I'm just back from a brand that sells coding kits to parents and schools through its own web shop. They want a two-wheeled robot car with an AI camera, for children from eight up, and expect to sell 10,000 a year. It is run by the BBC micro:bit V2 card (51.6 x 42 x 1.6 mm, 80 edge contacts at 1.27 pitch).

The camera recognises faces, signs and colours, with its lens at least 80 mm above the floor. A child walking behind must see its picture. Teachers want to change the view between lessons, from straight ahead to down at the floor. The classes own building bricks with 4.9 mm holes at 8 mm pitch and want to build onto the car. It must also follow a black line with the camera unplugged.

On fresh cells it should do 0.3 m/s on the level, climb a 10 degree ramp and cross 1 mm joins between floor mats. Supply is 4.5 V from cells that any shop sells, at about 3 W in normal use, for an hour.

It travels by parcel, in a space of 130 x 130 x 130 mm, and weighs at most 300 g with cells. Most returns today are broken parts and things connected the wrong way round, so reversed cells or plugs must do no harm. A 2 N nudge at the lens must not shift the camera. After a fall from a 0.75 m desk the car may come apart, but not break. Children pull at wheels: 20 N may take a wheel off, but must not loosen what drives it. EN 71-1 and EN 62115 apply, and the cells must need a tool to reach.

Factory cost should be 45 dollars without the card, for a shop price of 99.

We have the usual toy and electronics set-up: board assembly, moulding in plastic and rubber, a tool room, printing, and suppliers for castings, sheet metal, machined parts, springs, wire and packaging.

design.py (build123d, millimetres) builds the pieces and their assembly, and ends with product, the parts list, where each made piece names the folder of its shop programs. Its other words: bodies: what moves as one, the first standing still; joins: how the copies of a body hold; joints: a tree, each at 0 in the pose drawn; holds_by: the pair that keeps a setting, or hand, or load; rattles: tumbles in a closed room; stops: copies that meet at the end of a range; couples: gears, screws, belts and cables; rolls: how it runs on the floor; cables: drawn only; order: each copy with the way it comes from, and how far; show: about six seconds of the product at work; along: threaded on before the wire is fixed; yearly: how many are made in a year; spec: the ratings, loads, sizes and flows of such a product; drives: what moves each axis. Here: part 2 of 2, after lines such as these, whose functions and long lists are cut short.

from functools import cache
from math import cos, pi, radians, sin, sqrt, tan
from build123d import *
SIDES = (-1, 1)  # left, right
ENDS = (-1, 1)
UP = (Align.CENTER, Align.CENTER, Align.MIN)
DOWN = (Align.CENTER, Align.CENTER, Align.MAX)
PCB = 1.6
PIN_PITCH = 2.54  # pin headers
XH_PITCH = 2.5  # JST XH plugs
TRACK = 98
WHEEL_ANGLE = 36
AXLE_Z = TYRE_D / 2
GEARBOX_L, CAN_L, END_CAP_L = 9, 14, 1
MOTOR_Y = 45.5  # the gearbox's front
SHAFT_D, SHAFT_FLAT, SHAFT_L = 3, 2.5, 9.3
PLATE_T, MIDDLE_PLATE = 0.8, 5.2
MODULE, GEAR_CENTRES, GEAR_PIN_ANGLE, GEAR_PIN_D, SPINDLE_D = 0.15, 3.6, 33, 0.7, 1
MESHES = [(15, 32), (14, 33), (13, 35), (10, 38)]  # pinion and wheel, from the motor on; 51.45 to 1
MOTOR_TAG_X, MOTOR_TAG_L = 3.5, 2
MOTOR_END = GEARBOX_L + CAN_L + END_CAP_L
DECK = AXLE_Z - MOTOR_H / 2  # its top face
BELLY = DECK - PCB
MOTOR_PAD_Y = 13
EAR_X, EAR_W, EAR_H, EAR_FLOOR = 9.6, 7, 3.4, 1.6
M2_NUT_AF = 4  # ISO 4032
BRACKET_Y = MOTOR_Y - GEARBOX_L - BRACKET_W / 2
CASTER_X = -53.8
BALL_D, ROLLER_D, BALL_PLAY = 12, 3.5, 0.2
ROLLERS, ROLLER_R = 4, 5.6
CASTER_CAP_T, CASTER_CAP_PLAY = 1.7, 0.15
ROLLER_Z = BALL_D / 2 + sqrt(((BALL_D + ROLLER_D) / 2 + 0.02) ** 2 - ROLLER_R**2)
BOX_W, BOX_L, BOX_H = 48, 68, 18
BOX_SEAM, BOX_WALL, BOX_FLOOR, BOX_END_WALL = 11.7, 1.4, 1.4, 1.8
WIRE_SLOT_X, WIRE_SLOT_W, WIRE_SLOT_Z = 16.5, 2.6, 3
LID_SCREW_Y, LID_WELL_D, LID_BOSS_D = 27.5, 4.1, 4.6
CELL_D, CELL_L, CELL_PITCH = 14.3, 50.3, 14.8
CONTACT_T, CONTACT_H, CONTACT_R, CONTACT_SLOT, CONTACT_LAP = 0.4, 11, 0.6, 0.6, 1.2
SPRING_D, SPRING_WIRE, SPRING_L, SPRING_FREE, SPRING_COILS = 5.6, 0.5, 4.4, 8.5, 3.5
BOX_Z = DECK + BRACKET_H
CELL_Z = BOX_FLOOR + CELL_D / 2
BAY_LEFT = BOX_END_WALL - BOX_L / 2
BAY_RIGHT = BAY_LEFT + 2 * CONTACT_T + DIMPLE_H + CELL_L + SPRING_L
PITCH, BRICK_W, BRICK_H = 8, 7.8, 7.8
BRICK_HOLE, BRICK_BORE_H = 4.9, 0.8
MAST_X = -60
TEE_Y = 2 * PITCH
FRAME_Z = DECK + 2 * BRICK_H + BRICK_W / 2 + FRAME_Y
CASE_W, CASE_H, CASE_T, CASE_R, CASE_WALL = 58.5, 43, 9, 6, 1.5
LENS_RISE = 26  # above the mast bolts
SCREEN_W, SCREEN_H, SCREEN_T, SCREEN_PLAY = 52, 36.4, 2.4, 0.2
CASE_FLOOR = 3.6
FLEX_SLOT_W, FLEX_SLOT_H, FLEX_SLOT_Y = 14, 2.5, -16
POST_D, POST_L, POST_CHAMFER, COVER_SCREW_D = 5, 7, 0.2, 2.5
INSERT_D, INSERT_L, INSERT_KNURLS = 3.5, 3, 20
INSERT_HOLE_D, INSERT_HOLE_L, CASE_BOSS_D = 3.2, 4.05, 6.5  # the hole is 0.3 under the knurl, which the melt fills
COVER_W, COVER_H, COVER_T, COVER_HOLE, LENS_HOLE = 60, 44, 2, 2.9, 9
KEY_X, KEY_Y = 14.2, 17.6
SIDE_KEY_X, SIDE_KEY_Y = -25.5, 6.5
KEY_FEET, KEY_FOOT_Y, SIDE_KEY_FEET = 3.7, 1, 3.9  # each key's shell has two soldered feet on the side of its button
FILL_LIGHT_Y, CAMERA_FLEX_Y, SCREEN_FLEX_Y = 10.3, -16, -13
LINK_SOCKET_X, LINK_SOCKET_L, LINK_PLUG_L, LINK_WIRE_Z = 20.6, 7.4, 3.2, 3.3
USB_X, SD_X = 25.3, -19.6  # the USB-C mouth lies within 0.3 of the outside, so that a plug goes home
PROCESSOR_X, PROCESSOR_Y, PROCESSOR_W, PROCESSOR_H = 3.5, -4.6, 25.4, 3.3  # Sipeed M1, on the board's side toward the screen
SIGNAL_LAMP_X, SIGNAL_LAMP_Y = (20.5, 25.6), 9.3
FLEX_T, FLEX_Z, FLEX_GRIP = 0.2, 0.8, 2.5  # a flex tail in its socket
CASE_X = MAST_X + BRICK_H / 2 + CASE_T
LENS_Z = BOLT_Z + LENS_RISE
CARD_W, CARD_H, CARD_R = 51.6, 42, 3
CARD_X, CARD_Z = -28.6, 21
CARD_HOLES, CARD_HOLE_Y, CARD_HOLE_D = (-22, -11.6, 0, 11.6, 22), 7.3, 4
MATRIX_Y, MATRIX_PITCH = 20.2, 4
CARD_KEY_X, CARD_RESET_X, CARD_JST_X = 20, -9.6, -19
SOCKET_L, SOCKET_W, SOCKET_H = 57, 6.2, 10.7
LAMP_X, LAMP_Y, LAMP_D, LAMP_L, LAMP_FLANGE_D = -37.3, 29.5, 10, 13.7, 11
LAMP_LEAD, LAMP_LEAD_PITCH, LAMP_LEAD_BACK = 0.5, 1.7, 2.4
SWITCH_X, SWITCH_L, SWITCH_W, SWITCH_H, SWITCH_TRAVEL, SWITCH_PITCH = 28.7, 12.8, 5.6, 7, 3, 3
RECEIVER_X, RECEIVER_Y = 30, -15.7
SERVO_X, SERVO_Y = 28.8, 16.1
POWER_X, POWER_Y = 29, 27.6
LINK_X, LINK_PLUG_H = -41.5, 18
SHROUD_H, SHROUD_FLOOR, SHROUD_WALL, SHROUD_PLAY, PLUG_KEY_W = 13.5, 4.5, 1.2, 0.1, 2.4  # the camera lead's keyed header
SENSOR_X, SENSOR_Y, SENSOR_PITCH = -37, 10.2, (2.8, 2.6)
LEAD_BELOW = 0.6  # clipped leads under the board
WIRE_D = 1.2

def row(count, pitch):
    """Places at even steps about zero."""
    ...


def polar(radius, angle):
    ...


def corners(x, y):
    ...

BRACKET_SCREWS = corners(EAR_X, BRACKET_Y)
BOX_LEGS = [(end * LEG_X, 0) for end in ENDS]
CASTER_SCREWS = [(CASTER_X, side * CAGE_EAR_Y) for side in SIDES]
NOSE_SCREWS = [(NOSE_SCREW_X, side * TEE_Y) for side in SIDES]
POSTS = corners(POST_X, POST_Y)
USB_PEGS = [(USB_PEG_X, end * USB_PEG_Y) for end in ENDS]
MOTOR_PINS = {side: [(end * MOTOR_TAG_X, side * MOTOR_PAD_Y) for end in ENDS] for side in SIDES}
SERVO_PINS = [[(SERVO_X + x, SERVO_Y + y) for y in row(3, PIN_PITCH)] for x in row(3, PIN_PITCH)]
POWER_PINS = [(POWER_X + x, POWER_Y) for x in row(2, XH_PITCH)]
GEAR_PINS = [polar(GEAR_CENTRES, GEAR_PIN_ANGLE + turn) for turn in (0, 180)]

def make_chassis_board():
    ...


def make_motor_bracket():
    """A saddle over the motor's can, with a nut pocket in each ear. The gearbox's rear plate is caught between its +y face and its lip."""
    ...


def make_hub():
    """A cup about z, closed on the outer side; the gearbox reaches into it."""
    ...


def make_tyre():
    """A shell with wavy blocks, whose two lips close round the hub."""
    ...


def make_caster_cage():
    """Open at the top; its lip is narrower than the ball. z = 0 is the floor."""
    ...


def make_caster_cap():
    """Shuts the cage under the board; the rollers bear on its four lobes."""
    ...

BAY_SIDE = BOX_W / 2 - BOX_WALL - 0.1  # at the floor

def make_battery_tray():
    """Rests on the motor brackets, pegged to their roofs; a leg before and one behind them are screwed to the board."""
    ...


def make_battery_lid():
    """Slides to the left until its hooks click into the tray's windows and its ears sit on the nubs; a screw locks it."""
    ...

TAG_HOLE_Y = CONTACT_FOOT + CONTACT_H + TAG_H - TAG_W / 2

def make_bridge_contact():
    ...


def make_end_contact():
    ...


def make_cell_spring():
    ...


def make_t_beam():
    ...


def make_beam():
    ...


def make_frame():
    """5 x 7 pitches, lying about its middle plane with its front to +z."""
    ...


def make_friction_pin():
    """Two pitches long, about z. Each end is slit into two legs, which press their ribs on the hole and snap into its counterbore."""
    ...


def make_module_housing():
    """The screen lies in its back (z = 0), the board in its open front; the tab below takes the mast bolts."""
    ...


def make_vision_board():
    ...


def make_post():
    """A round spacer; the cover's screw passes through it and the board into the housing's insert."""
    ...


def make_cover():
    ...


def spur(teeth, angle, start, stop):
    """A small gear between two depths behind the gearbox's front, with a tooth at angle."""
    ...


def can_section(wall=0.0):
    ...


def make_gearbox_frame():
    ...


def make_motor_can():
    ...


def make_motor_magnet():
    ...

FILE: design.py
def make_motor_end_cap():
    """With the rear bush, the two brushes and their tags."""
    with BuildPart() as cap:
        extrude(can_section().moved(Pos(0, 0, -MOTOR_END)), END_CAP_L)
        with Locations((0, 0, -MOTOR_END)):
            Cylinder(2.5, 1, align=DOWN)
            with GridLocations(2 * MOTOR_TAG_X, 0, 2, 1):
                Box(0.3, 1.5, MOTOR_TAG_L, align=DOWN)
            with Locations(*[(end * 1.15, 0, END_CAP_L) for end in ENDS]):
                Box(0.2, 5, 1.6, align=UP)
        Cylinder(SPINDLE_D / 2 + 0.03, MOTOR_END + 0.5, align=DOWN, mode=Mode.SUBTRACT)
    return cap.part


@cache
def make_motor_rotor():
    """Three wound poles and the commutator, on the spindle that carries the pinion."""
    with BuildPart() as rotor:
        add(spur(MESHES[0][0], GEAR_PIN_ANGLE, 6.6, 8.1))
        with Locations((0, 0, -6.6)):
            Cylinder(SPINDLE_D / 2, MOTOR_END - 6.2, align=DOWN)
        with BuildSketch(Plane.XY.offset(-GEARBOX_L - 2.5)):
            Circle(3.9)
            with PolarLocations(3, 3):
                Rectangle(3.4, 1.2, mode=Mode.SUBTRACT)
        extrude(amount=-7)
        with Locations((0, 0, -GEARBOX_L - 9.5)):
            Cylinder(1, 4.4, align=DOWN)
    return rotor.part


def compound_gear(wheel, pinion, bore):
    with BuildPart() as gear:
        add([wheel, pinion])
        Cylinder(bore / 2 + 0.03, GEARBOX_L, align=DOWN, mode=Mode.SUBTRACT)
    return gear.part


@cache
def make_first_gear():
    return compound_gear(*[spur(n, GEAR_PIN_ANGLE + 180 + 180 / n, *span) for n, span in ((MESHES[0][1], (7, 8.1)), (MESHES[1][0], (3.9, 7)))], GEAR_PIN_D)


@cache
def make_second_gear():
    return compound_gear(spur(MESHES[1][1], GEAR_PIN_ANGLE, 4, 5.1), spur(MESHES[2][0], GEAR_PIN_ANGLE + 180, 2.6, 4), SPINDLE_D)


@cache
def make_third_gear():
    return compound_gear(*[spur(n, GEAR_PIN_ANGLE + 180 / n, *span) for n, span in ((MESHES[2][1], (2.7, 3.8)), (MESHES[3][0], (0.9, 2.7)))], GEAR_PIN_D)


@cache
def make_output_shaft():
    with BuildPart() as shaft:
        add(spur(MESHES[3][1], GEAR_PIN_ANGLE + 180 - WHEEL_ANGLE, 0.9, 2.5))
        with Locations((0, 0, -0.9)):
            Cylinder(SHAFT_D / 2, SHAFT_L + 0.9, align=UP)
            Cylinder(SPINDLE_D / 2, MIDDLE_PLATE, align=DOWN)
        chamfer(shaft.edges().group_by(Axis.Z)[-1], 0.25)
        with Locations((SHAFT_D / 2 - SHAFT_FLAT, 0, 0.9)):
            Box(SHAFT_D, SHAFT_D, SHAFT_L, align=(Align.MAX, Align.CENTER, Align.MIN), mode=Mode.SUBTRACT)
    return shaft.part


# ---------------------------------------------------------------- bought: parts on the chassis board, whose top is z = 0

def legs(places, size, top=0.0):
    """Square leads that go down through the board."""
    with BuildPart() as leads:
        with Locations(*[(x, y, top) for x, y in places]):
            Box(size, size, top + PCB + LEAD_BELOW, align=DOWN)
    return leads.part


def make_card_socket():
    with BuildPart() as socket:
        Box(SOCKET_W, SOCKET_L, SOCKET_H, align=UP)
        fillet(socket.edges().filter_by(Axis.Z), 1)
        with Locations((0, 0, CARD_Z - DECK)):
            Box(PCB - 0.04, CARD_W + 0.3, SOCKET_H, align=UP, mode=Mode.SUBTRACT)
        chamfer(socket.faces().sort_by(Axis.Z)[-1].inner_wires()[0].edges(), 0.5)
        with GridLocations(0, PIN_PITCH / 2, 1, 40):
            Box(SOCKET_W + 1.6, 0.4, 0.25, align=UP)
    return socket.part


def make_lamp():
    """10 mm RGB lamp about z, its flange on z = 0."""
    with BuildPart() as lamp:
        Cylinder(LAMP_D / 2, LAMP_L, align=UP)
        fillet(lamp.edges().group_by(Axis.Z)[-1], LAMP_D / 2 - 0.01)
        Cylinder(LAMP_FLANGE_D / 2, 2, align=UP)
        with GridLocations(0, LAMP_LEAD_PITCH, 1, 4):
            Box(LAMP_LEAD, 1.1, 5.5, align=UP, mode=Mode.SUBTRACT)
    return lamp.part


def make_lamp_lead():
    with BuildPart() as lead:
        Box(LAMP_LEAD, 1.1, 5.5, align=UP)
        Box(LAMP_LEAD, LAMP_LEAD, LAMP_LEAD_BACK + LAMP_LEAD / 2, align=DOWN)
        with Locations((0, 0, -LAMP_LEAD_BACK)):
            Box(LAMP_FLANGE_D / 2 + PCB + LEAD_BELOW, LAMP_LEAD, LAMP_LEAD, align=(Align.MAX, Align.CENTER, Align.CENTER))
    return lead.part


def make_switch_frame():
    with BuildPart() as frame:
        Box(SWITCH_W, SWITCH_L, SWITCH_H, align=UP)
        with Locations((0, 0, SWITCH_H / 2 + 0.4)):
            Box(3.1, 7.1 + SWITCH_TRAVEL, 4.7, mode=Mode.SUBTRACT)
            Box(SWITCH_W, 3.6 + SWITCH_TRAVEL, 4.1, align=(Align.MIN, Align.CENTER, Align.CENTER), mode=Mode.SUBTRACT)
        with Locations(*[(-1, y, SWITCH_H) for y in row(2, 7)]):
            Box(1.6, 2.8, 0.3, align=DOWN, mode=Mode.SUBTRACT)
        with Locations((-SWITCH_W / 2, 0, SWITCH_H)):  # the gap between the shell's two flaps
            Box(SWITCH_W, 1.2, 0.4, align=DOWN, mode=Mode.SUBTRACT)
        add(legs([(0, y) for y in row(3, SWITCH_PITCH)], 0.6))
    return frame.part


def make_switch_knob():
    with BuildPart() as knob:
        with Locations((0, 0, SWITCH_H / 2 + 0.4)):
            Box(3, 7.1, 4.6)
            Box(7.5, 3.5, 4, align=(Align.MIN, Align.CENTER, Align.CENTER))
        chamfer(knob.edges().group_by(Axis.X)[-1], 0.3)
    return knob.part


def make_ir_receiver():
    with BuildPart() as receiver:
        with Locations((0, 0, 1)):
            Box(3, 6, 7, align=UP)
        with Locations((1.5, 0, 5)):
            Sphere(2.3, rotation=(0, 90, 0), arc_size1=0, align=None)
        add(legs([(0, y) for y in row(3, PIN_PITCH)], 0.45, 1))
    return receiver.part


def make_header_base():
    with BuildPart() as base:
        with BuildSketch():
            with GridLocations(PIN_PITCH, 0, 3, 1):
                RectangleRounded(PIN_PITCH, PIN_PITCH - 0.04, 0.5)
                Rectangle(0.6, 0.6, mode=Mode.SUBTRACT)
        extrude(amount=2.5)
    return base.part


def make_header_pin():
    with BuildPart() as pin:
        add(legs([(0, 0)], 0.64, 9))
        chamfer(pin.edges().group_by(Axis.Z)[-1], 0.15)
    return pin.part


def make_power_socket():
    with BuildPart() as socket:
        Box(7.4, 5.8, 7, align=UP)
        with Locations((0, 0, 2)):
            Box(5.8, 4.2, 5, align=UP, mode=Mode.SUBTRACT)
            with Locations((0, 2.5, 2)):
                Box(1.6, 1, 3, align=UP, mode=Mode.SUBTRACT)  # keyway
        add(legs([(x, 0) for x in row(2, XH_PITCH)], 0.64))
    return socket.part


def make_power_plug():
    with BuildPart() as plug:
        Box(5.84, 4.24, 5, align=UP)
        with Locations((0, 0, 5)):
            Box(7.3, 5.7, 3, align=UP)
        with Locations((0, 2.4, 2.2)):
            Box(1.4, 0.8, 3, align=UP)  # key
        with Locations(*[(x, 0, 8) for x in row(2, XH_PITCH)]):
            Box(1.8, 2.4, 1.5, align=DOWN, mode=Mode.SUBTRACT)
    return plug.part


def make_link_header():
    """Four pins in a shroud, with a keyway in its rear wall."""
    pins, across, along = [(0, y) for y in row(4, PIN_PITCH)], PIN_PITCH + 2 * SHROUD_PLAY, 4 * PIN_PITCH + 2 * SHROUD_PLAY
    with BuildPart() as header:
        Box(across + 2 * SHROUD_WALL, along + 2 * SHROUD_WALL, SHROUD_H, align=UP)
        with Locations((0, 0, SHROUD_FLOOR)):
            Box(across, along, SHROUD_H, align=UP, mode=Mode.SUBTRACT)
        chamfer(header.faces().sort_by(Axis.Z)[-1].inner_wires()[0].edges(), 0.5)
        with Locations((0, 0, SHROUD_FLOOR)):
            Box(across + SHROUD_WALL, PLUG_KEY_W + 2 * SHROUD_PLAY, SHROUD_H, align=(Align.MIN, Align.CENTER, Align.MIN), mode=Mode.SUBTRACT)
        add(legs(pins, 0.64, SHROUD_FLOOR + 6))
    return header.part


def make_header_plug():
    """Its key lets it into the shroud one way round only."""
    with BuildPart() as plug:
        Box(PIN_PITCH, 4 * PIN_PITCH, LINK_PLUG_H, align=UP)
        Box(PIN_PITCH / 2 + SHROUD_WALL, PLUG_KEY_W, SHROUD_H - SHROUD_FLOOR, align=(Align.MIN, Align.CENTER, Align.MIN))
        with GridLocations(0, PIN_PITCH, 1, 4):
            Box(0.6, 0.6, 6.5, align=UP, mode=Mode.SUBTRACT)
            with Locations((0, 0, LINK_PLUG_H)):
                Box(1.8, 1.8, 1.5, align=DOWN, mode=Mode.SUBTRACT)
    return plug.part


def make_line_sensor():
    """Emitter and phototransistor side by side; it hangs under the board."""
    with BuildPart() as sensor:
        Box(6.4, 4.9, 6.5, align=UP)
        with Locations(*[(x, 0, 6.5) for x in row(2, SENSOR_PITCH[0])]):
            Cylinder(1.2, 0.5, align=DOWN, mode=Mode.SUBTRACT)
        with Locations(*corners(*(p / 2 for p in SENSOR_PITCH))):
            Box(0.45, 0.45, PCB + 0.6, align=DOWN)
    return sensor.part


# ---------------------------------------------------------------- bought: the card, with its lower edge on y = 0 and its lamps to +z

def make_card():
    with BuildPart() as card:
        with BuildSketch() as outline:
            Rectangle(CARD_W, CARD_H, align=(Align.CENTER, Align.MIN))
            fillet(outline.vertices().group_by(Axis.Y)[-1], CARD_R)
            fillet(outline.vertices().group_by(Axis.Y)[0], 1)
            with Locations(*[(x, CARD_HOLE_Y) for x in CARD_HOLES]):
                Circle(CARD_HOLE_D / 2, mode=Mode.SUBTRACT)
        extrude(amount=PCB / 2, both=True)
        for x, y, size, height in ((0, 20, 11, 3), (-15, 25, 6, 0.9), (15, 22, 7, 0.9), (8, 32.5, 3, 1)):  # speaker, interface chip, processor, microphone
            with Locations((x, y, -PCB / 2)):
                Box(size, size, height, rotation=(0, 0, 45), align=DOWN)
    return card.part


@cache
def make_card_led():
    with BuildPart() as led:
        Box(0.9, 1.7, 0.6, align=UP)
    return led.part


def make_button_frame():
    with BuildPart() as frame:
        Box(6, 6, 3.4, align=UP)
        with Locations(*[(x, y, 3.4) for x, y in corners(2.2, 2.2)]):
            Cylinder(0.5, 0.3, align=UP)
        with Locations(*corners(2.2, 3.5)):
            Box(0.7, 1, 0.8, align=UP)
        with Locations((0, 0, 3.4)):
            Cylinder(1.75, 1, align=DOWN, mode=Mode.SUBTRACT)
        with Locations((0, 0, 2.4)):
            Cylinder(2.2, 0.6, align=UP, mode=Mode.SUBTRACT)
    return frame.part


def make_button_cap():
    with BuildPart() as cap:
        with Locations((0, 0, 2.4)):
            Cylinder(1.75, 1.9, align=UP)
            Cylinder(2.2, 0.6, align=UP)
        fillet(cap.edges().group_by(Axis.Z)[-1], 0.3)
    return cap.part


def make_card_usb():
    """Micro-B socket, its mouth to +y on y = 0."""
    with BuildPart() as usb:
        with BuildSketch(Plane.XZ):
            RectangleRounded(7.5, 2.7, 0.7, align=(Align.CENTER, Align.MIN))
        extrude(amount=5.3)
        with BuildSketch(Plane.XZ):
            with Locations((0, 1.35)):
                RectangleRounded(6.9, 2.1, 0.5)
                Rectangle(5, 0.6, mode=Mode.SUBTRACT)
        extrude(amount=3.6, mode=Mode.SUBTRACT)
        with Locations(*[(x, y, 2.7) for x in row(2, 4.6) for y in (-1.5, -4.6)]):  # windows for the plug's latches, and the shell's two tabs
            Box(0.8, 1.1, 0.4, align=DOWN, mode=Mode.SUBTRACT)
    return usb.part


def make_card_jst():
    """JST PH socket, its mouth to +y on y = 0."""
    with BuildPart() as socket:
        Box(7.9, 6.2, 5.4, align=(Align.CENTER, Align.MAX, Align.MIN))
        with Locations((0, 0, 0.8)):
            Box(5.9, 5, 3.7, align=(Align.CENTER, Align.MAX, Align.MIN), mode=Mode.SUBTRACT)
            Box(2.6, 4, 5, align=(Align.CENTER, Align.MAX, Align.MIN), mode=Mode.SUBTRACT)
        with Locations(*[(x, -5, 2.4) for x in row(2, 2)]):
            Box(0.5, 3.5, 0.5, align=(Align.CENTER, Align.MIN, Align.CENTER))
        with Locations(*[(x, -6.2) for x in row(2, 2)]):  # solder tails
            Box(0.5, 2.6, 0.4, align=(Align.CENTER, Align.MAX, Align.MIN))
        with Locations(*[(x, -6.2) for x in row(2, 7.1)]):  # a wing on each side of them
            Box(0.8, 1.4, 3.2, align=(Align.CENTER, Align.MAX, Align.MIN))
    return socket.part


# ---------------------------------------------------------------- bought: parts of the vision module; z = 0 is the face they stand on

def make_screen():
    with BuildPart() as screen:
        Box(SCREEN_W, SCREEN_H, SCREEN_T, align=UP)
        chamfer(screen.edges().group_by(Axis.Z)[0], 0.2)
    return screen.part


def make_processor():
    """A small board with 72 half holes along its edges, under a shield."""
    with BuildPart() as processor:
        Box(PROCESSOR_W, PROCESSOR_W, 1, align=UP)
        with PolarLocations(PROCESSOR_W / 2, 4):
            with GridLocations(0, PIN_PITCH / 2, 1, 18):
                Cylinder(0.3, 1, align=UP, mode=Mode.SUBTRACT)
        Box(PROCESSOR_W - 2, PROCESSOR_W - 2, PROCESSOR_H, align=UP)
    return processor.part


def make_signal_lamp():
    with BuildPart() as led:
        Box(1.6, 0.8, 0.6, align=UP)
    return led.part


def make_camera():
    """With its flex tail, which runs down to the socket."""
    with BuildPart() as camera:
        Box(8, 8, 2.6, align=UP)
        Cylinder(3.4, 4.6, align=UP)
        with Locations((0, 0, 4.6)):
            Cone(0.9, 2, 0.6, align=DOWN, mode=Mode.SUBTRACT)
        with BuildSketch(Plane.XY.offset(FLEX_Z)):
            mouth = CAMERA_FLEX_Y + 2
            half = [(3, -3), (3, mouth + 4), (6.25, mouth + 2), (6.25, mouth - FLEX_GRIP)]
            Polygon(*[(-x, y) for x, y in half], *reversed(half), align=None)
        extrude(amount=FLEX_T / 2, both=True)
    return camera.part


def flex_socket(ways):
    with BuildPart() as socket:
        Box(ways / 2 + 4, 4, 2, align=UP)
        with Locations((0, -2, 2)):
            Box(ways / 2 + 1, 1.2, 0.8, align=(Align.CENTER, Align.MIN, Align.MAX), mode=Mode.SUBTRACT)
        with Locations((0, 2, FLEX_Z)):
            Box(ways / 2 + 0.6, 2 * FLEX_GRIP, FLEX_T + 0.1, mode=Mode.SUBTRACT)
    return socket.part


def make_camera_socket():
    return flex_socket(24)


def make_screen_socket():
    return flex_socket(12)


def make_fill_light():
    with BuildPart() as led:
        Box(5, 5, 1.6, align=UP)
        with Locations((0, 0, 1.6)):
            Cylinder(2, 0.2, align=DOWN, mode=Mode.SUBTRACT)
    return led.part


def make_top_key():
    """4.5 mm right-angle tact switch, pressed along -y."""
    with BuildPart() as key:
        with Locations((0, 0, 0.6)):
            Box(4.5, 3.2, 4.5, align=UP)
        Box(4.5, 3.2, 0.6, align=UP)
        with Locations(*[(x, KEY_FOOT_Y) for x in row(2, KEY_FEET)]):  # the shell's feet
            Box(1.3, 0.9, 0.3, align=UP)
        with Locations(Plane((0, 1.6, 2.9), x_dir=(1, 0, 0), z_dir=(0, 1, 0))):
            Cylinder(1.25, 2, align=UP)
            with Locations(*corners(1.6, 1.6)):
                Cylinder(0.4, 0.3, align=UP)
    return key.part


def make_side_key():
    """Small right-angle tact switch, pressed along +x."""
    with BuildPart() as key:
        Box(2.2, 4.7, 2.2, align=UP)
        with Locations(*[(-1.1, y) for y in row(2, SIDE_KEY_FEET)]):  # the shell's feet, on each side of the cap
            Box(0.3, 0.8, 1.8, align=(Align.MAX, Align.CENTER, Align.MIN))
            Box(0.9, 0.8, 0.3, align=(Align.MAX, Align.CENTER, Align.MIN))
    return key.part


def make_side_key_cap():
    with BuildPart() as cap:
        with Locations((-1.1, 0, 0.5)):
            Box(1.2, 2.4, 1.2, align=(Align.MAX, Align.CENTER, Align.MIN))
    return cap.part


def make_link_socket():
    """JST XH, four ways, lying down with its mouth to +x."""
    start = (Align.MIN, Align.CENTER, Align.MIN)
    with BuildPart() as socket:
        Box(LINK_SOCKET_L, 12.5, 6, align=start)
        with Locations((2, 0, 1)):
            Box(LINK_SOCKET_L, 10.8, 4.2, align=start, mode=Mode.SUBTRACT)
        with Locations(*[(3.5, y, 5) for y in row(2, 3 * XH_PITCH)]):
            Box(LINK_SOCKET_L, 1.2, 1, align=start, mode=Mode.SUBTRACT)  # keyways
    return socket.part


def make_link_plug():
    start = (Align.MIN, Align.CENTER, Align.MIN)
    with BuildPart() as plug:
        with Locations((2, 0, 0.98)):
            Box(LINK_SOCKET_L - 2, 10.84, 4.24, align=start)
        with Locations((LINK_SOCKET_L, 0, 0.3)):
            Box(LINK_PLUG_L, 12.3, 5.6, align=start)
        with Locations(*[(3.8, y, 5) for y in row(2, 3 * XH_PITCH)]):
            Box(LINK_SOCKET_L - 3.8, 1, 0.9, align=start)  # keys
        with Locations(*[(LINK_SOCKET_L + LINK_PLUG_L, y, LINK_WIRE_Z) for y in row(4, XH_PITCH)]):
            Box(3, 1.9, 3, mode=Mode.SUBTRACT)
    return plug.part


def make_usb_socket():
    """USB-C, its mouth to +x."""
    with BuildPart() as usb:
        with BuildSketch(Plane.YZ):
            SlotOverall(8.94, 3.26, align=(Align.CENTER, Align.MIN))
        extrude(amount=3.65, both=True)
        with BuildSketch(Plane.YZ.offset(3.65)):
            with Locations((0, 1.63)):
                SlotOverall(8.34, 2.56)
                Rectangle(6.6, 0.7, mode=Mode.SUBTRACT)
        extrude(amount=-6.2, mode=Mode.SUBTRACT)
        with Locations(*USB_PEGS):
            Cylinder(0.25, 0.7, align=DOWN)
    return usb.part


def make_sd_socket():
    with BuildPart() as socket:
        Box(14, 14, 1.9, align=UP)
        with Locations((-1, 0, 0.7)):
            Box(14, 10.96, 0.8, align=UP, mode=Mode.SUBTRACT)
    return socket.part


def make_sd_card():
    with BuildPart() as card:
        with BuildSketch(Plane.XY.offset(0.7)):
            with Locations((6, 0)):
                RectangleRounded(15, 11, 0.8, align=(Align.MAX, Align.CENTER))
        extrude(amount=0.8)
    return card.part


# ---------------------------------------------------------------- bought: standard parts

@cache
def pan_screw(d, length, head_d, head_h, point=0.0):
    """Cross-recessed pan head on z = 0, the shank to -z."""
    with BuildPart() as screw:
        Cylinder(head_d / 2, head_h, align=UP)
        fillet(screw.edges().group_by(Axis.Z)[-1], 0.55 * head_h)
        with BuildSketch(Plane.XY.offset(head_h)):
            Rectangle(0.6 * head_d, 0.16 * head_d)
            Rectangle(0.16 * head_d, 0.6 * head_d)
        extrude(amount=-0.55 * head_h, mode=Mode.SUBTRACT)
        with BuildSketch(Plane.XZ):
            tip, taper = (0.1 * d, point) if point else (0.38 * d, 0.12 * d)
            Polygon((0, 0), (0, -length), (tip, -length), (d / 2, taper - length), (d / 2, 0), align=None)
        revolve(axis=Axis.Z)
    return screw.part


def hex_nut(d, flats, height):
    with BuildPart() as nut:
        with BuildSketch():
            RegularPolygon(flats / 2, 6, major_radius=False)
        extrude(amount=height)
        with BuildSketch(Plane.XZ):
            corner = 0.13 * height
            Polygon((d / 2, 0), (flats / 2, 0), (0.6 * flats, corner), (0.6 * flats, height - corner), (flats / 2, height), (d / 2, height), align=None)
        revolve(axis=Axis.Z, mode=Mode.INTERSECT)
    return nut.part


def make_mast_bolt():
    return pan_screw(4, 22, 7, 2.6)


def make_mast_nut():
    return hex_nut(4, 7, 3.2)


def make_nose_screw():
    return pan_screw(3, 14, 5.6, 2.4)


def make_nose_nut():
    """With a nylon insert."""
    with BuildPart() as nut:
        add(hex_nut(3, 5.5, 2.4))
        Cylinder(2.6, 4, align=UP)
        fillet(nut.edges().group_by(Axis.Z)[-1], 0.4)
        Cylinder(1.5, 4, align=UP, mode=Mode.SUBTRACT)
    return nut.part


def make_bracket_screw():
    return pan_screw(2, 10, 4, 1.6)


def make_bracket_nut():
    return hex_nut(2, M2_NUT_AF, 1.6)


def make_cover_screw():
    return pan_screw(COVER_SCREW_D, 14, 5, 2.1)


def make_tapping_screw():
    return pan_screw(2, 8, 3.8, 1.66, 1.6)


def make_insert():
    """Knurled; its roots have the size of the hole."""
    with BuildPart() as insert:
        with BuildSketch():
            Polygon(*[polar((INSERT_HOLE_D if i % 2 else INSERT_D) / 2, 180 * i / INSERT_KNURLS) for i in range(2 * INSERT_KNURLS)], align=None)
            Circle(COVER_SCREW_D / 2, mode=Mode.SUBTRACT)
        extrude(amount=-INSERT_L)
    return insert.part


def make_cell():
    with BuildPart() as cell:
        Cylinder(CELL_D / 2, CELL_L - 1.2, align=UP)
        chamfer(cell.edges().filter_by(GeomType.CIRCLE), 0.4)
        Cylinder(2.55, CELL_L, align=UP)
    return cell.part


def ball(d):
    with BuildPart() as sphere:
        Sphere(d / 2)
    return sphere.part


def make_caster_ball():
    return ball(BALL_D)


def make_caster_roller():
    return ball(ROLLER_D)


# ---------------------------------------------------------------- places

def facing_forward(x, z):
    """z to the nose, y up, x to the car's left."""
    return Location(Plane((x, 0, z), x_dir=(0, -1, 0), z_dir=(-1, 0, 0)))


def on_axle(side, y):
    """z outward along the axle, y up."""
    return Location(Plane((0, side * y, AXLE_Z), x_dir=(-side, 0, 0), z_dir=(0, side, 0)))


def in_bay(x, way, along=0.0):
    """On the end wall of the cell bay that looks along way, at the cells' height; z points into the bay."""
    wall = BAY_LEFT if way > 0 else BAY_RIGHT
    return Location(Plane((x, wall + way * along, BOX_Z + CELL_Z), x_dir=(-way, 0, 0), z_dir=(0, way, 0)))


OVER = Rot(180, 0, 0)
MOTORS = [on_axle(side, MOTOR_Y) for side in SIDES]
WHEELS = [on_axle(side, TRACK / 2) * Rot(0, 0, WHEEL_ANGLE) for side in SIDES]
CASE = facing_forward(CASE_X, LENS_Z)
VISION_FRONT = CASE * Pos(0, 0, CASE_T)
VISION_BACK = CASE * Pos(0, 0, CASE_T - PCB) * OVER
CARD = facing_forward(CARD_X, CARD_Z)
CARD_FRONT = CARD * Pos(0, 0, PCB / 2)
CARD_BACK = CARD * Pos(0, 0, -PCB / 2)
CARD_KEYS = [*[CARD_FRONT * Pos(end * CARD_KEY_X, MATRIX_Y) for end in ENDS], CARD_BACK * Pos(CARD_RESET_X, CARD_H - 3.6) * OVER * Rot(0, 0, 90)]
LAMPS = [Location(Plane((LAMP_X, side * LAMP_Y, DECK + LAMP_FLANGE_D / 2), x_dir=(0, 0, 1), z_dir=(-1, 0, 0))) for side in SIDES]
CELLS = list(zip(row(3, CELL_PITCH), (1, -1, 1)))  # each cell's x, and the way that its plus points
SEAM_Z = DECK + BRICK_H

if __name__ == "__main__":
    assembly = Compound(children=[
        Location((0, 0, BELLY)) * make_chassis_board(),  # Chassis board-1
        Location((CARD_X, 0, DECK)) * make_card_socket(),  # Card socket-1
        *[place * make_lamp() for place in LAMPS],  # Headlight
        *[place * Pos(0, y) * make_lamp_lead() for place in LAMPS for y in row(4, LAMP_LEAD_PITCH)],  # Headlight lead
        Location((SWITCH_X, 0, DECK)) * make_switch_frame(),  # Power switch-1
        Location((SWITCH_X, -SWITCH_TRAVEL / 2, DECK)) * make_switch_knob(),  # Switch knob-1
        Location((RECEIVER_X, RECEIVER_Y, DECK)) * make_ir_receiver(),  # IR receiver-1
        Location((SERVO_X, SERVO_Y - PIN_PITCH, DECK)) * make_header_base(),  # Signal header-1
        Location((SERVO_X, SERVO_Y, DECK)) * make_header_base(),  # Plus header-1
        Location((SERVO_X, SERVO_Y + PIN_PITCH, DECK)) * make_header_base(),  # Ground header-1
        *[Location((x, y, DECK)) * make_header_pin() for port in SERVO_PINS for x, y in port],  # Header pin
        Location((POWER_X, POWER_Y, DECK)) * make_power_socket(),  # Battery socket-1
        Location((POWER_X, POWER_Y, DECK + 2)) * make_power_plug(),  # Battery plug-1
        Location((LINK_X, 0, DECK)) * make_link_header(),  # Camera header-1
        Location((LINK_X, 0, DECK + SHROUD_FLOOR)) * make_header_plug(),  # Header plug-1
        *[Location((SENSOR_X, side * SENSOR_Y, BELLY)) * OVER * make_line_sensor() for side in SIDES],  # Line sensor

        *[place * make_gearbox_frame() for place in MOTORS],  # Gearbox frame
        *[place * make_motor_can() for place in MOTORS],  # Motor can
        *[place * Rot(0, 0, turn) * make_motor_magnet() for place in MOTORS for turn in (0, 180)],  # Motor magnet
        *[place * make_motor_end_cap() for place in MOTORS],  # Motor end cap
        *[place * make_motor_rotor() for place in MOTORS],  # Motor rotor
        *[place * Pos(GEAR_PINS[0]) * make_first_gear() for place in MOTORS],  # First gear
        *[place * make_second_gear() for place in MOTORS],  # Second gear
        *[place * Pos(GEAR_PINS[1]) * make_third_gear() for place in MOTORS],  # Third gear
        *[place * Rot(0, 0, WHEEL_ANGLE) * make_output_shaft() for place in MOTORS],  # Output shaft
        *[Location((0, side * BRACKET_Y, DECK), (0, 0, 90 - 90 * side)) * make_motor_bracket() for side in SIDES],  # Motor bracket
        *[Location((x, y, BELLY)) * OVER * make_bracket_screw() for x, y in BRACKET_SCREWS],  # Bracket screw
        *[Location((x, y, DECK + EAR_FLOOR), (0, 0, 30)) * make_bracket_nut() for x, y in BRACKET_SCREWS],  # Bracket nut
        *[place * make_hub() for place in WHEELS],  # Hub
        *[place * make_tyre() for place in WHEELS],  # Tyre

        Location((CASTER_X, 0, 0)) * make_caster_cage(),  # Caster cage-1
        Location((CASTER_X, 0, BELLY - CASTER_CAP_T), (0, 0, 180 / ROLLERS)) * make_caster_cap(),  # Caster cap-1
        Location((CASTER_X, 0, BALL_D / 2)) * make_caster_ball(),  # Caster ball-1
        *[Location((CASTER_X, 0, ROLLER_Z)) * place * make_caster_roller() for place in PolarLocations(ROLLER_R, ROLLERS, 180 / ROLLERS)],  # Caster roller
        *[Location((x, y, DECK)) * make_tapping_screw() for x, y in CASTER_SCREWS],  # Caster screw

        Location((0, 0, BOX_Z)) * make_battery_tray(),  # Battery tray-1
        *[Location((x, y, BELLY)) * OVER * make_tapping_screw() for x, y in BOX_LEGS],  # Box screw
        Location((0, 0, BOX_Z)) * make_battery_lid(),  # Battery lid-1
        Location((0, LID_SCREW_Y, BOX_Z + BOX_SEAM + BOX_FLOOR)) * make_tapping_screw(),  # Lid screw-1
        *[in_bay(way * CELL_PITCH / 2, way) * make_bridge_contact() for way in (1, -1)],  # Bridge contact
        *[in_bay(-way * CELL_PITCH, way) * make_end_contact() for way in (1, -1)],  # End contact

        *[in_bay(x, way, CONTACT_T) * make_cell_spring() for x, way in CELLS],  # Cell spring
        *[in_bay(x, way, CONTACT_T + SPRING_L) * make_cell() for x, way in CELLS],  # Cell

        CARD * make_card(),  # Controller card-1
        *[CARD_FRONT * Pos(x, MATRIX_Y + y) * make_card_led() for x in row(5, MATRIX_PITCH) for y in row(5, MATRIX_PITCH)],  # Card LED
        *[place * make_button_frame() for place in CARD_KEYS],  # Card button
        *[place * make_button_cap() for place in CARD_KEYS],  # Card button cap
        CARD_BACK * Pos(0, CARD_H + 0.8) * Rot(0, 180, 0) * make_card_usb(),  # Card USB socket-1
        CARD_BACK * Pos(CARD_JST_X, CARD_H - 0.2) * Rot(0, 180, 0) * make_card_jst(),  # Card battery socket-1

        *[Location((MAST_X, side * TEE_Y, DECK + BRICK_H / 2)) * make_t_beam() for side in SIDES],  # T beam
        *[Location((x, y, SEAM_Z - BRICK_BORE_H)) * make_nose_screw() for x, y in NOSE_SCREWS],  # Nose screw
        *[Location((x, y, BELLY)) * OVER * make_nose_nut() for x, y in NOSE_SCREWS],  # Nose nut
        *[Location((MAST_X, y, SEAM_Z)) * make_friction_pin() for y in row(4, 2 * PITCH)],  # Friction pin
        Location((MAST_X, 0, SEAM_Z + BRICK_H / 2)) * make_beam(),  # Beam-1
        *[Location((MAST_X, side * TEE_Y, SEAM_Z + BRICK_H)) * make_friction_pin() for side in SIDES],  # Friction pin
        facing_forward(MAST_X, FRAME_Z) * make_frame(),  # Frame-1
        *[CASE * Pos(x, -LENS_RISE) * OVER * make_mast_bolt() for x in row(2, 2 * PITCH)],  # Mast bolt
        *[CASE * Pos(x, -LENS_RISE, CASE_T + BRICK_H) * Rot(0, 0, 30) * make_mast_nut() for x in row(2, 2 * PITCH)],  # Mast nut

        CASE * make_module_housing(),  # Module housing-1
        CASE * make_screen(),  # Screen-1
        *[CASE * Pos(x, y, CASE_T - PCB) * make_insert() for x, y in POSTS],  # Insert
        VISION_FRONT * OVER * make_vision_board(),  # Vision board-1
        VISION_FRONT * make_camera(),  # Camera-1
        VISION_FRONT * Pos(0, CAMERA_FLEX_Y) * make_camera_socket(),  # Camera socket-1
        VISION_FRONT * Pos(0, FILL_LIGHT_Y) * make_fill_light(),  # Fill light-1
        *[VISION_FRONT * Pos(end * KEY_X, KEY_Y) * make_top_key() for end in ENDS],  # Top key
        *[VISION_FRONT * Pos(SIDE_KEY_X, end * SIDE_KEY_Y) * make_side_key() for end in ENDS],  # Side key
        *[VISION_FRONT * Pos(SIDE_KEY_X, end * SIDE_KEY_Y) * make_side_key_cap() for end in ENDS],  # Side key cap
        VISION_FRONT * Pos(LINK_SOCKET_X, 0) * make_link_socket(),  # Module socket-1
        VISION_FRONT * Pos(LINK_SOCKET_X, 0) * make_link_plug(),  # Module plug-1
        *[VISION_FRONT * Pos(x, SIGNAL_LAMP_Y) * make_signal_lamp() for x in SIGNAL_LAMP_X],  # Signal lamp
        VISION_BACK * Pos(PROCESSOR_X, PROCESSOR_Y) * make_processor(),  # Processor module-1
        VISION_BACK * Pos(USB_X, 0) * make_usb_socket(),  # USB-C socket-1
        VISION_BACK * Pos(SD_X, 0) * make_sd_socket(),  # Memory socket-1
        VISION_BACK * Pos(SD_X, 0) * make_sd_card(),  # Memory card-1
        VISION_BACK * Pos(0, -SCREEN_FLEX_Y) * make_screen_socket(),  # Screen socket-1
        *[VISION_FRONT * Pos(x, y) * make_post() for x, y in POSTS],  # Post
        VISION_FRONT * Pos(0, 0, POST_L) * make_cover(),  # Cover-1
        *[VISION_FRONT * Pos(x, y, POST_L + COVER_T) * make_cover_screw() for x, y in POSTS],  # Cover screw
    ])


# ---------------------------------------------------------------- product

def copies(name, count):
    return [f"{name}-{i + 1}" for i in range(count)]


def made(folder, material, finish, **more):
    return {"folder": folder, "material": material, "finish": finish, **more}


def bought(name, material, finish, grams, **more):
    return {"bought": name, "material": material, "finish": finish, "grams": grams, **more}


def thread(male, d, pitch, start, stop):
    return {"male": male, "d": d, "pitch": pitch, "from": [0, 0, start], "to": [0, 0, stop]}


def point(place, x=0.0, y=0.0, z=0.0):
    return [round(v, 2) for v in (place * Pos(x, y, z)).position]


def wire(colour, way, d=WIRE_D):
    """A lead through points, each with the direction that it runs in there."""
    return {"d": d, "finish": f"{colour} plastic", "through": [["chassis", [round(v, 2) for v in at], list(heading)] for at, heading in way]}


def camera_wire(colour, lane):
    """One of four wires that lie side by side; lane counts from the ribbon's middle."""
    ribbon = [  # its middle, its heading, and the step from wire to wire
        (point(VISION_FRONT, LINK_SOCKET_X + LINK_SOCKET_L + LINK_PLUG_L - 1.5, 0, LINK_WIRE_Z), (0, -1, 0), (0, 0, XH_PITCH)),
        ((-52, -36.5, 92.5), (1, 0, 0), (0.4, -0.3, 1.8)),
        ((-44.5, -30, 93.5), (0.3, 1, 0.1), (1.3, -0.4, 0.2)),
        ((-41.5, -20, 96), (0.5, 1, 0.2), (0.8, -0.2, -1.1)),
        ((-31, -5, 98), (1, 0.8, 0), (0, 0.3, -1.35)),
        ((-22, 1, 90), (0, 0, -1), (-0.4, 1.3, 0)),
        ((-26.5, -1.5, 76), (-0.45, -0.15, -1), (0.7, 1.1, -0.4)),
        ((-35, -3, 58), (-0.45, 0, -1), (1.2, -0.4, -0.5)),
        ((LINK_X, 0, DECK + SHROUD_FLOOR + LINK_PLUG_H + 3), (0, 0, -1), (0, -PIN_PITCH, 0)),
        ((LINK_X, 0, DECK + SHROUD_FLOOR + LINK_PLUG_H - 1.5), (0, 0, -1), (0, -PIN_PITCH, 0)),
    ]
    return wire(colour, [(Vector(at) + Vector(step) * lane, heading) for at, heading, step in ribbon])


def motor_wire(colour, side, x):
    tag = MOTOR_Y - MOTOR_END - MOTOR_TAG_L
    return wire(colour, [((x, side * tag, AXLE_Z), (0, -side, 0)), ((x, side * MOTOR_PAD_Y, DECK), (0, 0, -1))], 1)


TAG_Z = BOX_Z + CELL_Z + TAG_HOLE_Y
PLUG_TOP = DECK + 8.5
SLOT_Z = BOX_Z + WIRE_SLOT_Z + WIRE_D / 2
CHANNEL_X, CHANNEL_Z = WIRE_D / 2 - BAY_SIDE, BOX_Z + BOX_FLOOR + WIRE_D / 2
PLUS_WIRE = [
    ((CELL_PITCH, BAY_RIGHT, TAG_Z), (0, 1, 0)), ((15.8, 27.6, 38), (0.2, 0.1, -1)), *[((WIRE_SLOT_X, y, SLOT_Z + WIRE_D), (0, 1, 0)) for y in (31.4, BOX_L / 2)],
    ((19, 38.3, 29), (0.5, 0, -1)), ((22.5, 33, 25.5), (0.2, -1, 0)), ((24.5, 24.5, 27.5), (0.6, -1, 0.45)), ((32, 16.5, 34), (0.6, -0.2, 1)),
    ((35.5, 20, 39.5), (0.3, 1, 0)), ((31, 24.5, 33), (-0.7, 0.5, -1)), ((*POWER_PINS[0], PLUG_TOP), (0, 0, -1)),
]
MINUS_WIRE = [  # down beside the first cell's spring, along the channel, round the lid screw's boss and out between the jaws
    ((-CELL_PITCH, BAY_LEFT + CONTACT_T, TAG_Z), (-0.7, 0.7, -0.1)), ((-20.2, -29.7, 39.2), (-0.6, 0, -0.8)), ((CHANNEL_X + 0.1, -29.7, 34.7), (0, 0.05, -1)),
    *[((CHANNEL_X, y, CHANNEL_Z), (0, 1, 0)) for y in (-25.8, 26.6)], *[((x, 30.8, CHANNEL_Z), (1, 0, 0)) for x in (-17.7, 1.5)], ((12.5, 26.3, 31.6), (1, 0, 0.15)),
    *[((WIRE_SLOT_X, y, SLOT_Z), (0, 1, 0)) for y in (30.4, BOX_L / 2)],
    ((16.5, 37.8, 27.5), (0.2, 0, -1)), ((20.5, 32.5, 23.8), (0.4, -1, 0)), ((24.5, 21, 27.5), (0.6, -0.6, 0.8)), ((32, 19.5, 40), (0.4, 0.1, 1)),
    ((34.5, 23.5, 45), (0, 1, 0)), ((32, 27.5, 37), (-0.3, 0.1, -1)), ((*POWER_PINS[1], PLUG_TOP), (0, 0, -1)),
]
SCREEN_FLEX = [(point(CASE, 0, y, z), heading) for y, z, heading in (  # folded beside the processor module, so that the board lifts 20 clear with it plugged in
    (FLEX_SLOT_Y, SCREEN_T, (-1, 0, 0)), (FLEX_SLOT_Y + 1.4, CASE_FLOOR + 0.2, (0, 0, 1)), (-9.3, CASE_FLOOR + 0.2, (0, 0, 1)), (-8.6, CASE_FLOOR + 0.9, (-1, 0, 0)), (-9.3, CASE_FLOOR + 1.6, (0, 0, -1)),
    (-18.5, CASE_FLOOR + 1.6, (0, 0, -1)), (-19.2, CASE_FLOOR + 2.3, (-1, 0, 0)), (-18.5, CASE_T - PCB - FLEX_Z, (0, 0, 1)), (SCREEN_FLEX_Y - 2 + FLEX_GRIP, CASE_T - PCB - FLEX_Z, (0, 0, 1)))]

GEARMOTOR = "micro metal gear motor N20, 6 V, 250 rpm, 0.36 A stall, spur gearbox 51:1"
MICROBIT = "BBC micro:bit V2 controller card, 3.3 V"
LAMP = "RGB LED 10 mm, clear, common anode, 20 mA"
SWITCH = "slide switch SPDT, right angle, 12.8 x 5.6, 3 mm travel, 2 A"
HEADER = "pin header 3 x 3, 2.54 mm pitch, with coloured bases"
SIDE_KEY = "tact switch 4.7 x 3.5, right angle"
TRAIN = ["Output shaft", "Third gear", "Second gear", "First gear", "Motor rotor"]  # from the wheel back
NAMES = {1: "left", 2: "right"}
BOARD_PARTS = ["Card socket-1", "IR receiver-1", "Battery socket-1", "Camera header-1"]
HEADER_BASES = ["Signal header-1", "Plus header-1", "Ground header-1"]
CARD_SOLDERED = [*copies("Card LED", 25), *copies("Card button", 3), "Card USB socket-1", "Card battery socket-1"]
VISION_FRONT_PARTS = ["Camera socket-1", "Fill light-1", *copies("Signal lamp", 2), *copies("Top key", 2), "Module socket-1"]
VISION_BACK_PARTS = ["Processor module-1", "USB-C socket-1", "Memory socket-1", "Screen socket-1"]
ABOVE, BELOW, AHEAD, BEHIND = [0, 0, 1], [0, 0, -1], [-1, 0, 0], [1, 0, 0]


def put(names, way=None, travel=30):
    names = [names] if isinstance(names, str) else names
    return {"put": names, "from": way, "travel": travel} if way else {"put": names}


def gear_joint(n, name):
    pin = {"Third gear": GEAR_PINS[1], "First gear": GEAR_PINS[0]}.get(name, (0, 0))
    return {"name": f"{NAMES[n]} {name.lower()}", "type": "hinge", "on": "chassis", "moves": f"{NAMES[n]} {name.lower()}", "at": point(MOTORS[n - 1], *pin, -GEARBOX_L / 2), "axis": [0, -1, 0]}


def gear_couples(n):
    joints = [f"{NAMES[n]} wheel", *[f"{NAMES[n]} {name.lower()}" for name in TRAIN[1:]]]
    return [{"follows": joints[i + 1], "drive": joints[i], "ratio": -wheel / pinion, "between": [f"{TRAIN[i + 1]}-{n}", f"{TRAIN[i]}-{n}"], "unit": True}
            for i, (pinion, wheel) in enumerate(reversed(MESHES))]


def motor_parts(n):
    return [*[f"{name}-{n}" for name in ("Gearbox frame", "Motor can", "Motor end cap", *TRAIN)], f"Motor magnet-{2 * n - 1}", f"Motor magnet-{2 * n}"]


product = {
    "name": "Two-wheeled AI camera car",
    "yearly": 10000,
    "pieces": {
        "Chassis board": made("chassis_board", "FR4", "black plastic"),
        "Motor bracket": made("motor_bracket", "ABS", "#dcdad4 plastic"),
        "Hub": made("hub", "ABS", "white plastic"),
        "Tyre": made("tyre", "rubber NR", "black rubber"),
        "Caster cage": made("caster_cage", "acetal (POM)", "white plastic"),
        "Caster cap": made("caster_cap", "acetal (POM)", "white plastic"),
        "Battery tray": made("battery_tray", "ABS", "black plastic"),
        "Battery lid": made("battery_lid", "ABS", "black plastic"),
        "Bridge contact": made("bridge_contact", "steel DC01", "nickel"),
        "End contact": made("end_contact", "steel DC01", "nickel"),
        "Cell spring": made("cell_spring", "spring steel", "nickel"),
        "T beam": made("t_beam", "ABS", "black plastic"),
        "Beam": made("beam", "ABS", "#ff8226 plastic"),
        "Frame": made("frame", "ABS", "#0a6cb8 plastic"),
        "Friction pin": made("friction_pin", "acetal (POM)", "black plastic"),
        "Module housing": made("module_housing", "ABS", "black plastic"),
        "Vision board": made("vision_board", "FR4", "black plastic"),
        "Post": made("post", "brass C360", "nickel"),
        "Cover": made("cover", "acrylic", "#dededc frosted plastic"),

        "Gearbox frame": bought(GEARMOTOR, "brass", "brass", 2.6),
        "Motor can": bought(GEARMOTOR, "steel", "zinc steel", 2.4),
        "Motor magnet": bought(GEARMOTOR, "ferrite", "dark grey plastic", 0.4),
        "Motor end cap": bought(GEARMOTOR, "PA6", "black plastic", 0.2),
        "Motor rotor": bought(GEARMOTOR, "steel", "copper", 2.1),
        "First gear": bought(GEARMOTOR, "steel", "steel", 0.2),
        "Second gear": bought(GEARMOTOR, "steel", "steel", 0.2),
        "Third gear": bought(GEARMOTOR, "steel", "steel", 0.2),
        "Output shaft": bought(GEARMOTOR, "steel", "steel", 0.8),
        "Caster ball": {"bought": "BALL 12"},
        "Caster roller": {"bought": "BALL 3.5", "rattles": True},  # each rolls in its own pocket between ball, cage and cap
        "Cell": {"bought": "CELL AA", "grams": 23},

        "Card socket": bought("card edge socket for micro:bit, 80 ways, 1.27 mm pitch, upright", "PA6", "black plastic", 4.5),
        "Headlight": bought(LAMP, "epoxy", "clear", 1.1),
        "Headlight lead": bought(LAMP, "steel", "steel", 0.04),
        "Power switch": bought(SWITCH, "steel", "steel", 0.9),
        "Switch knob": bought(SWITCH, "PA6", "black plastic", 0.2),
        "IR receiver": bought("infrared remote receiver, 38 kHz, 3.3 V", "epoxy", "black plastic", 0.3),
        "Signal header": bought(HEADER, "PBT", "#2f6fd0 plastic", 0.06),
        "Plus header": bought(HEADER, "PBT", "#d8323c plastic", 0.06),
        "Ground header": bought(HEADER, "PBT", "black plastic", 0.06),
        "Header pin": bought(HEADER, "brass", "nickel", 0.04),
        "Battery socket": bought("JST XH socket, 2 ways, upright, 3 A", "PA6", "white plastic", 0.3),
        "Battery plug": bought("JST XH plug, 2 ways, 3 A", "PA6", "white plastic", 0.3),
        "Camera header": bought("shrouded pin header 1 x 4, 2.54 mm pitch, with keyway, 3 A", "PBT", "black plastic", 0.9),
        "Header plug": bought("keyed crimp plug 1 x 4, 2.54 mm pitch, 3 A", "PA6", "black plastic", 0.7),
        "Line sensor": bought("reflective infrared sensor ITR20001", "PC", "black plastic", 0.3),

        "Controller card": bought(MICROBIT, "FR4", "black plastic", 7.5, inside="brass"),
        "Card LED": bought(MICROBIT, "epoxy", "#d8d2c0 plastic", 0.002),
        "Card button": bought(MICROBIT, "steel", "#5a5654 paint", 0.2),
        "Card button cap": bought(MICROBIT, "PA6", "black plastic", 0.02),
        "Card USB socket": bought(MICROBIT, "steel", "steel", 0.3),
        "Card battery socket": bought(MICROBIT, "PA6", "#eadfc8 plastic", 0.3),

        "Screen": bought("TFT screen 2.0 inch, 320 x 240, 3.3 V, with flex tail and tape", "glass", "#08080a plastic", 9),
        "Processor module": bought("Sipeed M1 module, K210 processor with flash, crystal and converters, 5 V 1 W", "FR4", "steel", 3),
        "Signal lamp": bought("LED 0603, red, 2 mA", "epoxy", "#d8d2c0 plastic", 0.002),
        "Camera": bought("camera module OV2640, 2 MP, with flex tail and tape", "PC", "black plastic", 0.6),
        "Camera socket": bought("flex socket, 24 ways, 0.5 mm pitch", "PA6", "#eee8da plastic", 0.2),
        "Screen socket": bought("flex socket, 12 ways, 0.5 mm pitch", "PA6", "#eee8da plastic", 0.1),
        "Fill light": bought("RGB LED WS2812B, 5 V 0.3 W", "PA6", "white plastic", 0.1),
        "Top key": bought("tact switch 4.5 x 4.5, right angle", "PA6", "#303030 plastic", 0.2),
        "Side key": bought(SIDE_KEY, "PA6", "#eee8da plastic", 0.05),
        "Side key cap": bought(SIDE_KEY, "PA6", "#303030 plastic", 0.01),
        "Module socket": bought("JST XH socket, 4 ways, right angle, 3 A", "PA6", "#eadfc8 plastic", 0.5),
        "Module plug": bought("JST XH plug, 4 ways, 3 A", "PA6", "white plastic", 0.5),
        "USB-C socket": bought("USB-C socket, 16 pins, GCT USB4110", "steel", "steel", 0.6),
        "Memory socket": bought("microSD socket, push-push", "steel", "steel", 0.5),
        "Memory card": bought("microSD card", "epoxy", "black plastic", 0.25),

        "Mast bolt": bought("cross-recessed round-head screw M4x22, head 7", "steel", "nickel", 2.7, threads=[thread(True, 4, 0.7, 0, -22)]),
        "Mast nut": {"bought": "ISO4032 M4", "finish": "nickel"},
        "Nose screw": {"bought": "ISO7045 M3x14", "finish": "nickel"},
        "Nose nut": {"bought": "ISO10511 M3", "finish": "nickel"},
        "Bracket screw": {"bought": "ISO7045 M2x10", "finish": "nickel"},
        "Bracket nut": {"bought": "ISO4032 M2", "finish": "nickel"},
        "Cover screw": {"bought": "ISO7045 M2.5x14", "finish": "nickel"},
        "Caster screw": {"bought": "TAPPING 2x8", "finish": "nickel"},
        "Box screw": {"bought": "TAPPING 2x8", "finish": "nickel"},
        "Lid screw": {"bought": "TAPPING 2x8", "finish": "blackened steel"},
        "Insert": {"bought": "INSERT M2.5x3"},
    },
    "bodies": {
        "chassis": [],
        **{f"{side} wheel": [f"Output shaft-{n}", f"Hub-{n}", f"Tyre-{n}"] for n, side in NAMES.items()},
        **{f"{side} {name.lower()}": [f"{name}-{n}"] for n, side in NAMES.items() for name in TRAIN[1:]},
        "caster ball": ["Caster ball-1"],
        "switch": ["Switch knob-1"],
    },
    "joins": [
        *[[name, "Chassis board-1", "solder"] for name in (*BOARD_PARTS, "Power switch-1", *copies("Header pin", 9), *copies("Headlight lead", 8), *copies("Line sensor", 2))],
        *[[name, "Vision board-1", "solder"] for name in (*VISION_FRONT_PARTS, *copies("Side key", 2), *VISION_BACK_PARTS)],
        # Header and card come ready made, with these joins in them
        *[[pin, base, "press"] for i, base in enumerate(HEADER_BASES) for pin in copies("Header pin", 9)[i::3]],
        *[[name, "Controller card-1", "solder"] for name in CARD_SOLDERED],
        # Plugs and cards are held by their sockets' sprung contacts and latches, and come out by hand
        ["Battery plug-1", "Battery socket-1", "press"], ["Header plug-1", "Camera header-1", "press"], ["Controller card-1", "Card socket-1", "press"],
        ["Module plug-1", "Module socket-1", "press"], ["Memory card-1", "Memory socket-1", "press"],
        *[[f"Hub-{n}", f"Output shaft-{n}", "press"] for n in NAMES],
        *[[f"Tyre-{n}", f"Hub-{n}", "press"] for n in NAMES],  # stretched on, and kept by its two lips
        ["Battery lid-1", "Battery tray-1", "snap"],  # the lid's top bows as its barbs pass under the ledges
        # Screen and camera are stuck on with double-sided tape
        ["Screen-1", "Module housing-1", "glue"], ["Camera-1", "Vision board-1", "glue"],
        *[[name, "Battery tray-1", "press"] for name in (*copies("Bridge contact", 2), *copies("End contact", 2))],
        ["Cell spring-1", "End contact-1", "solder"], ["Cell spring-2", "Bridge contact-2", "solder"], ["Cell spring-3", "Bridge contact-1", "solder"],
        *[[f"Friction pin-{i}", brick, "snap"] for i, tee in ((1, 1), (2, 1), (3, 2), (4, 2)) for brick in (f"T beam-{tee}", "Beam-1")],
        *[[f"Friction pin-{i}", brick, "snap"] for i in (5, 6) for brick in ("Beam-1", "Frame-1")],
        *[[name, "Module housing-1", "press"] for name in copies("Insert", 4)],  # knurled, and melted in with a hot tip
    ],
    "joints": [
        *[{"name": f"{side} wheel", "type": "hinge", "on": "chassis", "moves": f"{side} wheel", "at": point(WHEELS[n - 1]), "axis": [0, -1, 0]} for n, side in NAMES.items()],
        *[gear_joint(n, name) for n in NAMES for name in TRAIN[1:]],
        # The ball turns every way on its rollers; this is the turn that it makes when the car runs straight
        {"name": "caster ball", "type": "hinge", "on": "chassis", "moves": "caster ball", "at": [CASTER_X, 0, BALL_D / 2], "axis": [0, -1, 0]},
        {"name": "power switch", "type": "slide", "on": "chassis", "moves": "switch", "at": [SWITCH_X, 0, DECK + SWITCH_H / 2], "axis": [0, 1, 0], "range": [0, SWITCH_TRAVEL],
         "holds_by": ["Switch knob-1", "Power switch-1"]},  # the switch's own detent; 0 is off
    ],
    "stops": [{"joint": "power switch", "at": at, "between": ["Switch knob-1", "Power switch-1"]} for at in (0, SWITCH_TRAVEL)],
    "couples": [couple for n in NAMES for couple in gear_couples(n)],
    # On 4.5 V the 6 V motor gives 190 rpm unloaded and stalls at 37 mN m and 0.27 A.
    "drives": [{"joint": f"{side} wheel", "by": [f"Motor can-{n}", f"Motor rotor-{n}"], "rated": 0.01, "peak": 0.037, "speed": 1140, "brake": False} for n, side in NAMES.items()],
    "rolls": {"along": AHEAD, "wheels": [["left wheel", "Tyre-1"], ["right wheel", "Tyre-2"], ["caster ball", "Caster ball-1"]]},
    # Rails
    #   4.5 V, 1.2 A at most without servos: three AA cells, the red and black leads, battery socket, a MOSFET against reversed cells, a resettable fuse and the slide switch, which stops the car.
    #     It feeds the HR8833 bridge (1.2 A a channel), the headlights' anodes, the servo headers and both converters.
    #   3.3 V, 0.2 A: regulator and diode on the chassis; card (by its socket), PWM chip, line sensors and remote receiver (by tracks).
    #   5 V, 0.35 A: step-up converter on the chassis; the vision module, by the four-wire lead with a keyed plug at each end (black ground, red 5 V, blue and white serial).
    #     There the processor module steps it down to 0.9, 1.8 and 3.3 V, and two regulators give the camera 2.8 and 1.2 V; screen and camera hang on their flex tails.
    # Each motor (0.27 A stalled) has its own bridge channel and two leads; the card sets the bridge through the PWM chip. No brakes or encoders.
    # Each servo signal line has a 1 kilohm resistor, which limits the current of a turned plug.
    # The card's USB supply stays on when the switch is off; the diode keeps it from cells and motors.
    "cables": [
        *[camera_wire(colour, lane) for colour, lane in zip(("black", "#c8283c", "#2a5aa8", "white"), row(4, 1))],
        wire("#d02828", PLUS_WIRE),
        wire("black", MINUS_WIRE),
        *[motor_wire(colour, side, x) for side in SIDES for colour, (x, y) in zip(("black", "#d02828"), MOTOR_PINS[side])],
        wire("#b8762a", SCREEN_FLEX, FLEX_T),
    ],
    "order": [  # the leads are soldered to the motors before the brackets go on, and to the end contacts before these go in
        put("Chassis board-1"),
        put(BOARD_PARTS, ABOVE),
        put(["Power switch-1", "Switch knob-1"], ABOVE),
        put([*HEADER_BASES, *copies("Header pin", 9)], ABOVE),
        *[put([f"Headlight-{n}", *copies("Headlight lead", 8)[4 * n - 4:4 * n]], ABOVE) for n in NAMES],
        put(copies("Line sensor", 2), BELOW),
        *[put(motor_parts(n), ABOVE) for n in NAMES],
        put(copies("Motor bracket", 2), ABOVE),
        put(copies("Bracket nut", 4), ABOVE),
        put(copies("Bracket screw", 4), BELOW),
        {"group": "caster", "steps": [put("Caster cage-1"), put("Caster ball-1", ABOVE), put(copies("Caster roller", ROLLERS), ABOVE), put("Caster cap-1", ABOVE)]},
        put("@caster", BELOW),
        put(copies("Caster screw", 2), ABOVE),
        put(copies("T beam", 2), ABOVE),
        put(copies("Nose screw", 2), ABOVE),
        put(copies("Nose nut", 2), BELOW),
        {"group": "battery box", "steps": [
            put("Battery tray-1"),
            *[step for contact, spring, way in (("End contact-1", 1, 1), ("Bridge contact-2", 2, -1), ("Bridge contact-1", 3, 1)) for step in (
                {"group": f"sprung contact {spring}", "steps": [put(contact), put(f"Cell spring-{spring}", [0, way, 0])]}, put(f"@sprung contact {spring}", ABOVE))],
            put("End contact-2", ABOVE)]},
        put("@battery box", ABOVE),
        put(copies("Box screw", 2), BELOW),
        put("Battery plug-1", ABOVE),
        *[step for n, side in NAMES.items() for step in (
            {"group": f"{side} wheel", "steps": [put(f"Hub-{n}"), put(f"Tyre-{n}", [0, SIDES[n - 1], 0])]}, put(f"@{side} wheel", [0, SIDES[n - 1], 0]))],
        put(copies("Friction pin", 4), ABOVE),
        put("Beam-1", ABOVE),
        put(["Friction pin-5", "Friction pin-6"], ABOVE),
        {"group": "camera", "steps": [
            put("Module housing-1"),
            put(copies("Insert", 4), AHEAD),
            put("Screen-1", BEHIND),
            {"group": "vision board", "steps": [
                put("Vision board-1"), put(VISION_BACK_PARTS, BEHIND), put(VISION_FRONT_PARTS, AHEAD),
                *[put([f"Side key-{n}", f"Side key cap-{n}"], AHEAD) for n in (1, 2)], {"put": ["Camera-1"], "path": [[0, 0, FLEX_GRIP + 0.5], [-30, 0, 0]]}]},
            put("@vision board", AHEAD),
            put("Memory card-1", [0, 1, 0]),
            put("Frame-1", AHEAD),
            put(copies("Mast bolt", 2), BEHIND),
            put(copies("Mast nut", 2), AHEAD),
            put(copies("Post", 4), AHEAD),
            put("Cover-1", AHEAD),
            put(copies("Cover screw", 4), AHEAD)]},
        put("@camera", ABOVE),
        put("Module plug-1", [0, -1, 0]),
        put("Header plug-1", ABOVE),
        put(["Controller card-1", *CARD_SOLDERED, *copies("Card button cap", 3)], ABOVE, 50),
        put(copies("Cell", 3), ABOVE),
        {"put": ["Battery lid-1"], "path": [[0, 2.5, 0], [0, 0, 7], [60, 0, 0]]},
        put("Lid screw-1", ABOVE),
    ],
    "show": [
        {"move": {"power switch": SWITCH_TRAVEL}, "seconds": 0.5},
        {"light": True, "seconds": 0.5},
        {"move": {"roll": 200}, "seconds": 2},
        {"move": {"roll": -60}, "seconds": 1.8},
        {"move": {"roll": 0}, "seconds": 1},
    ],
    "spec": {"size": [106, 116.5, 116], "grams": 260, "volts": 4.5, "watts": 3},
}
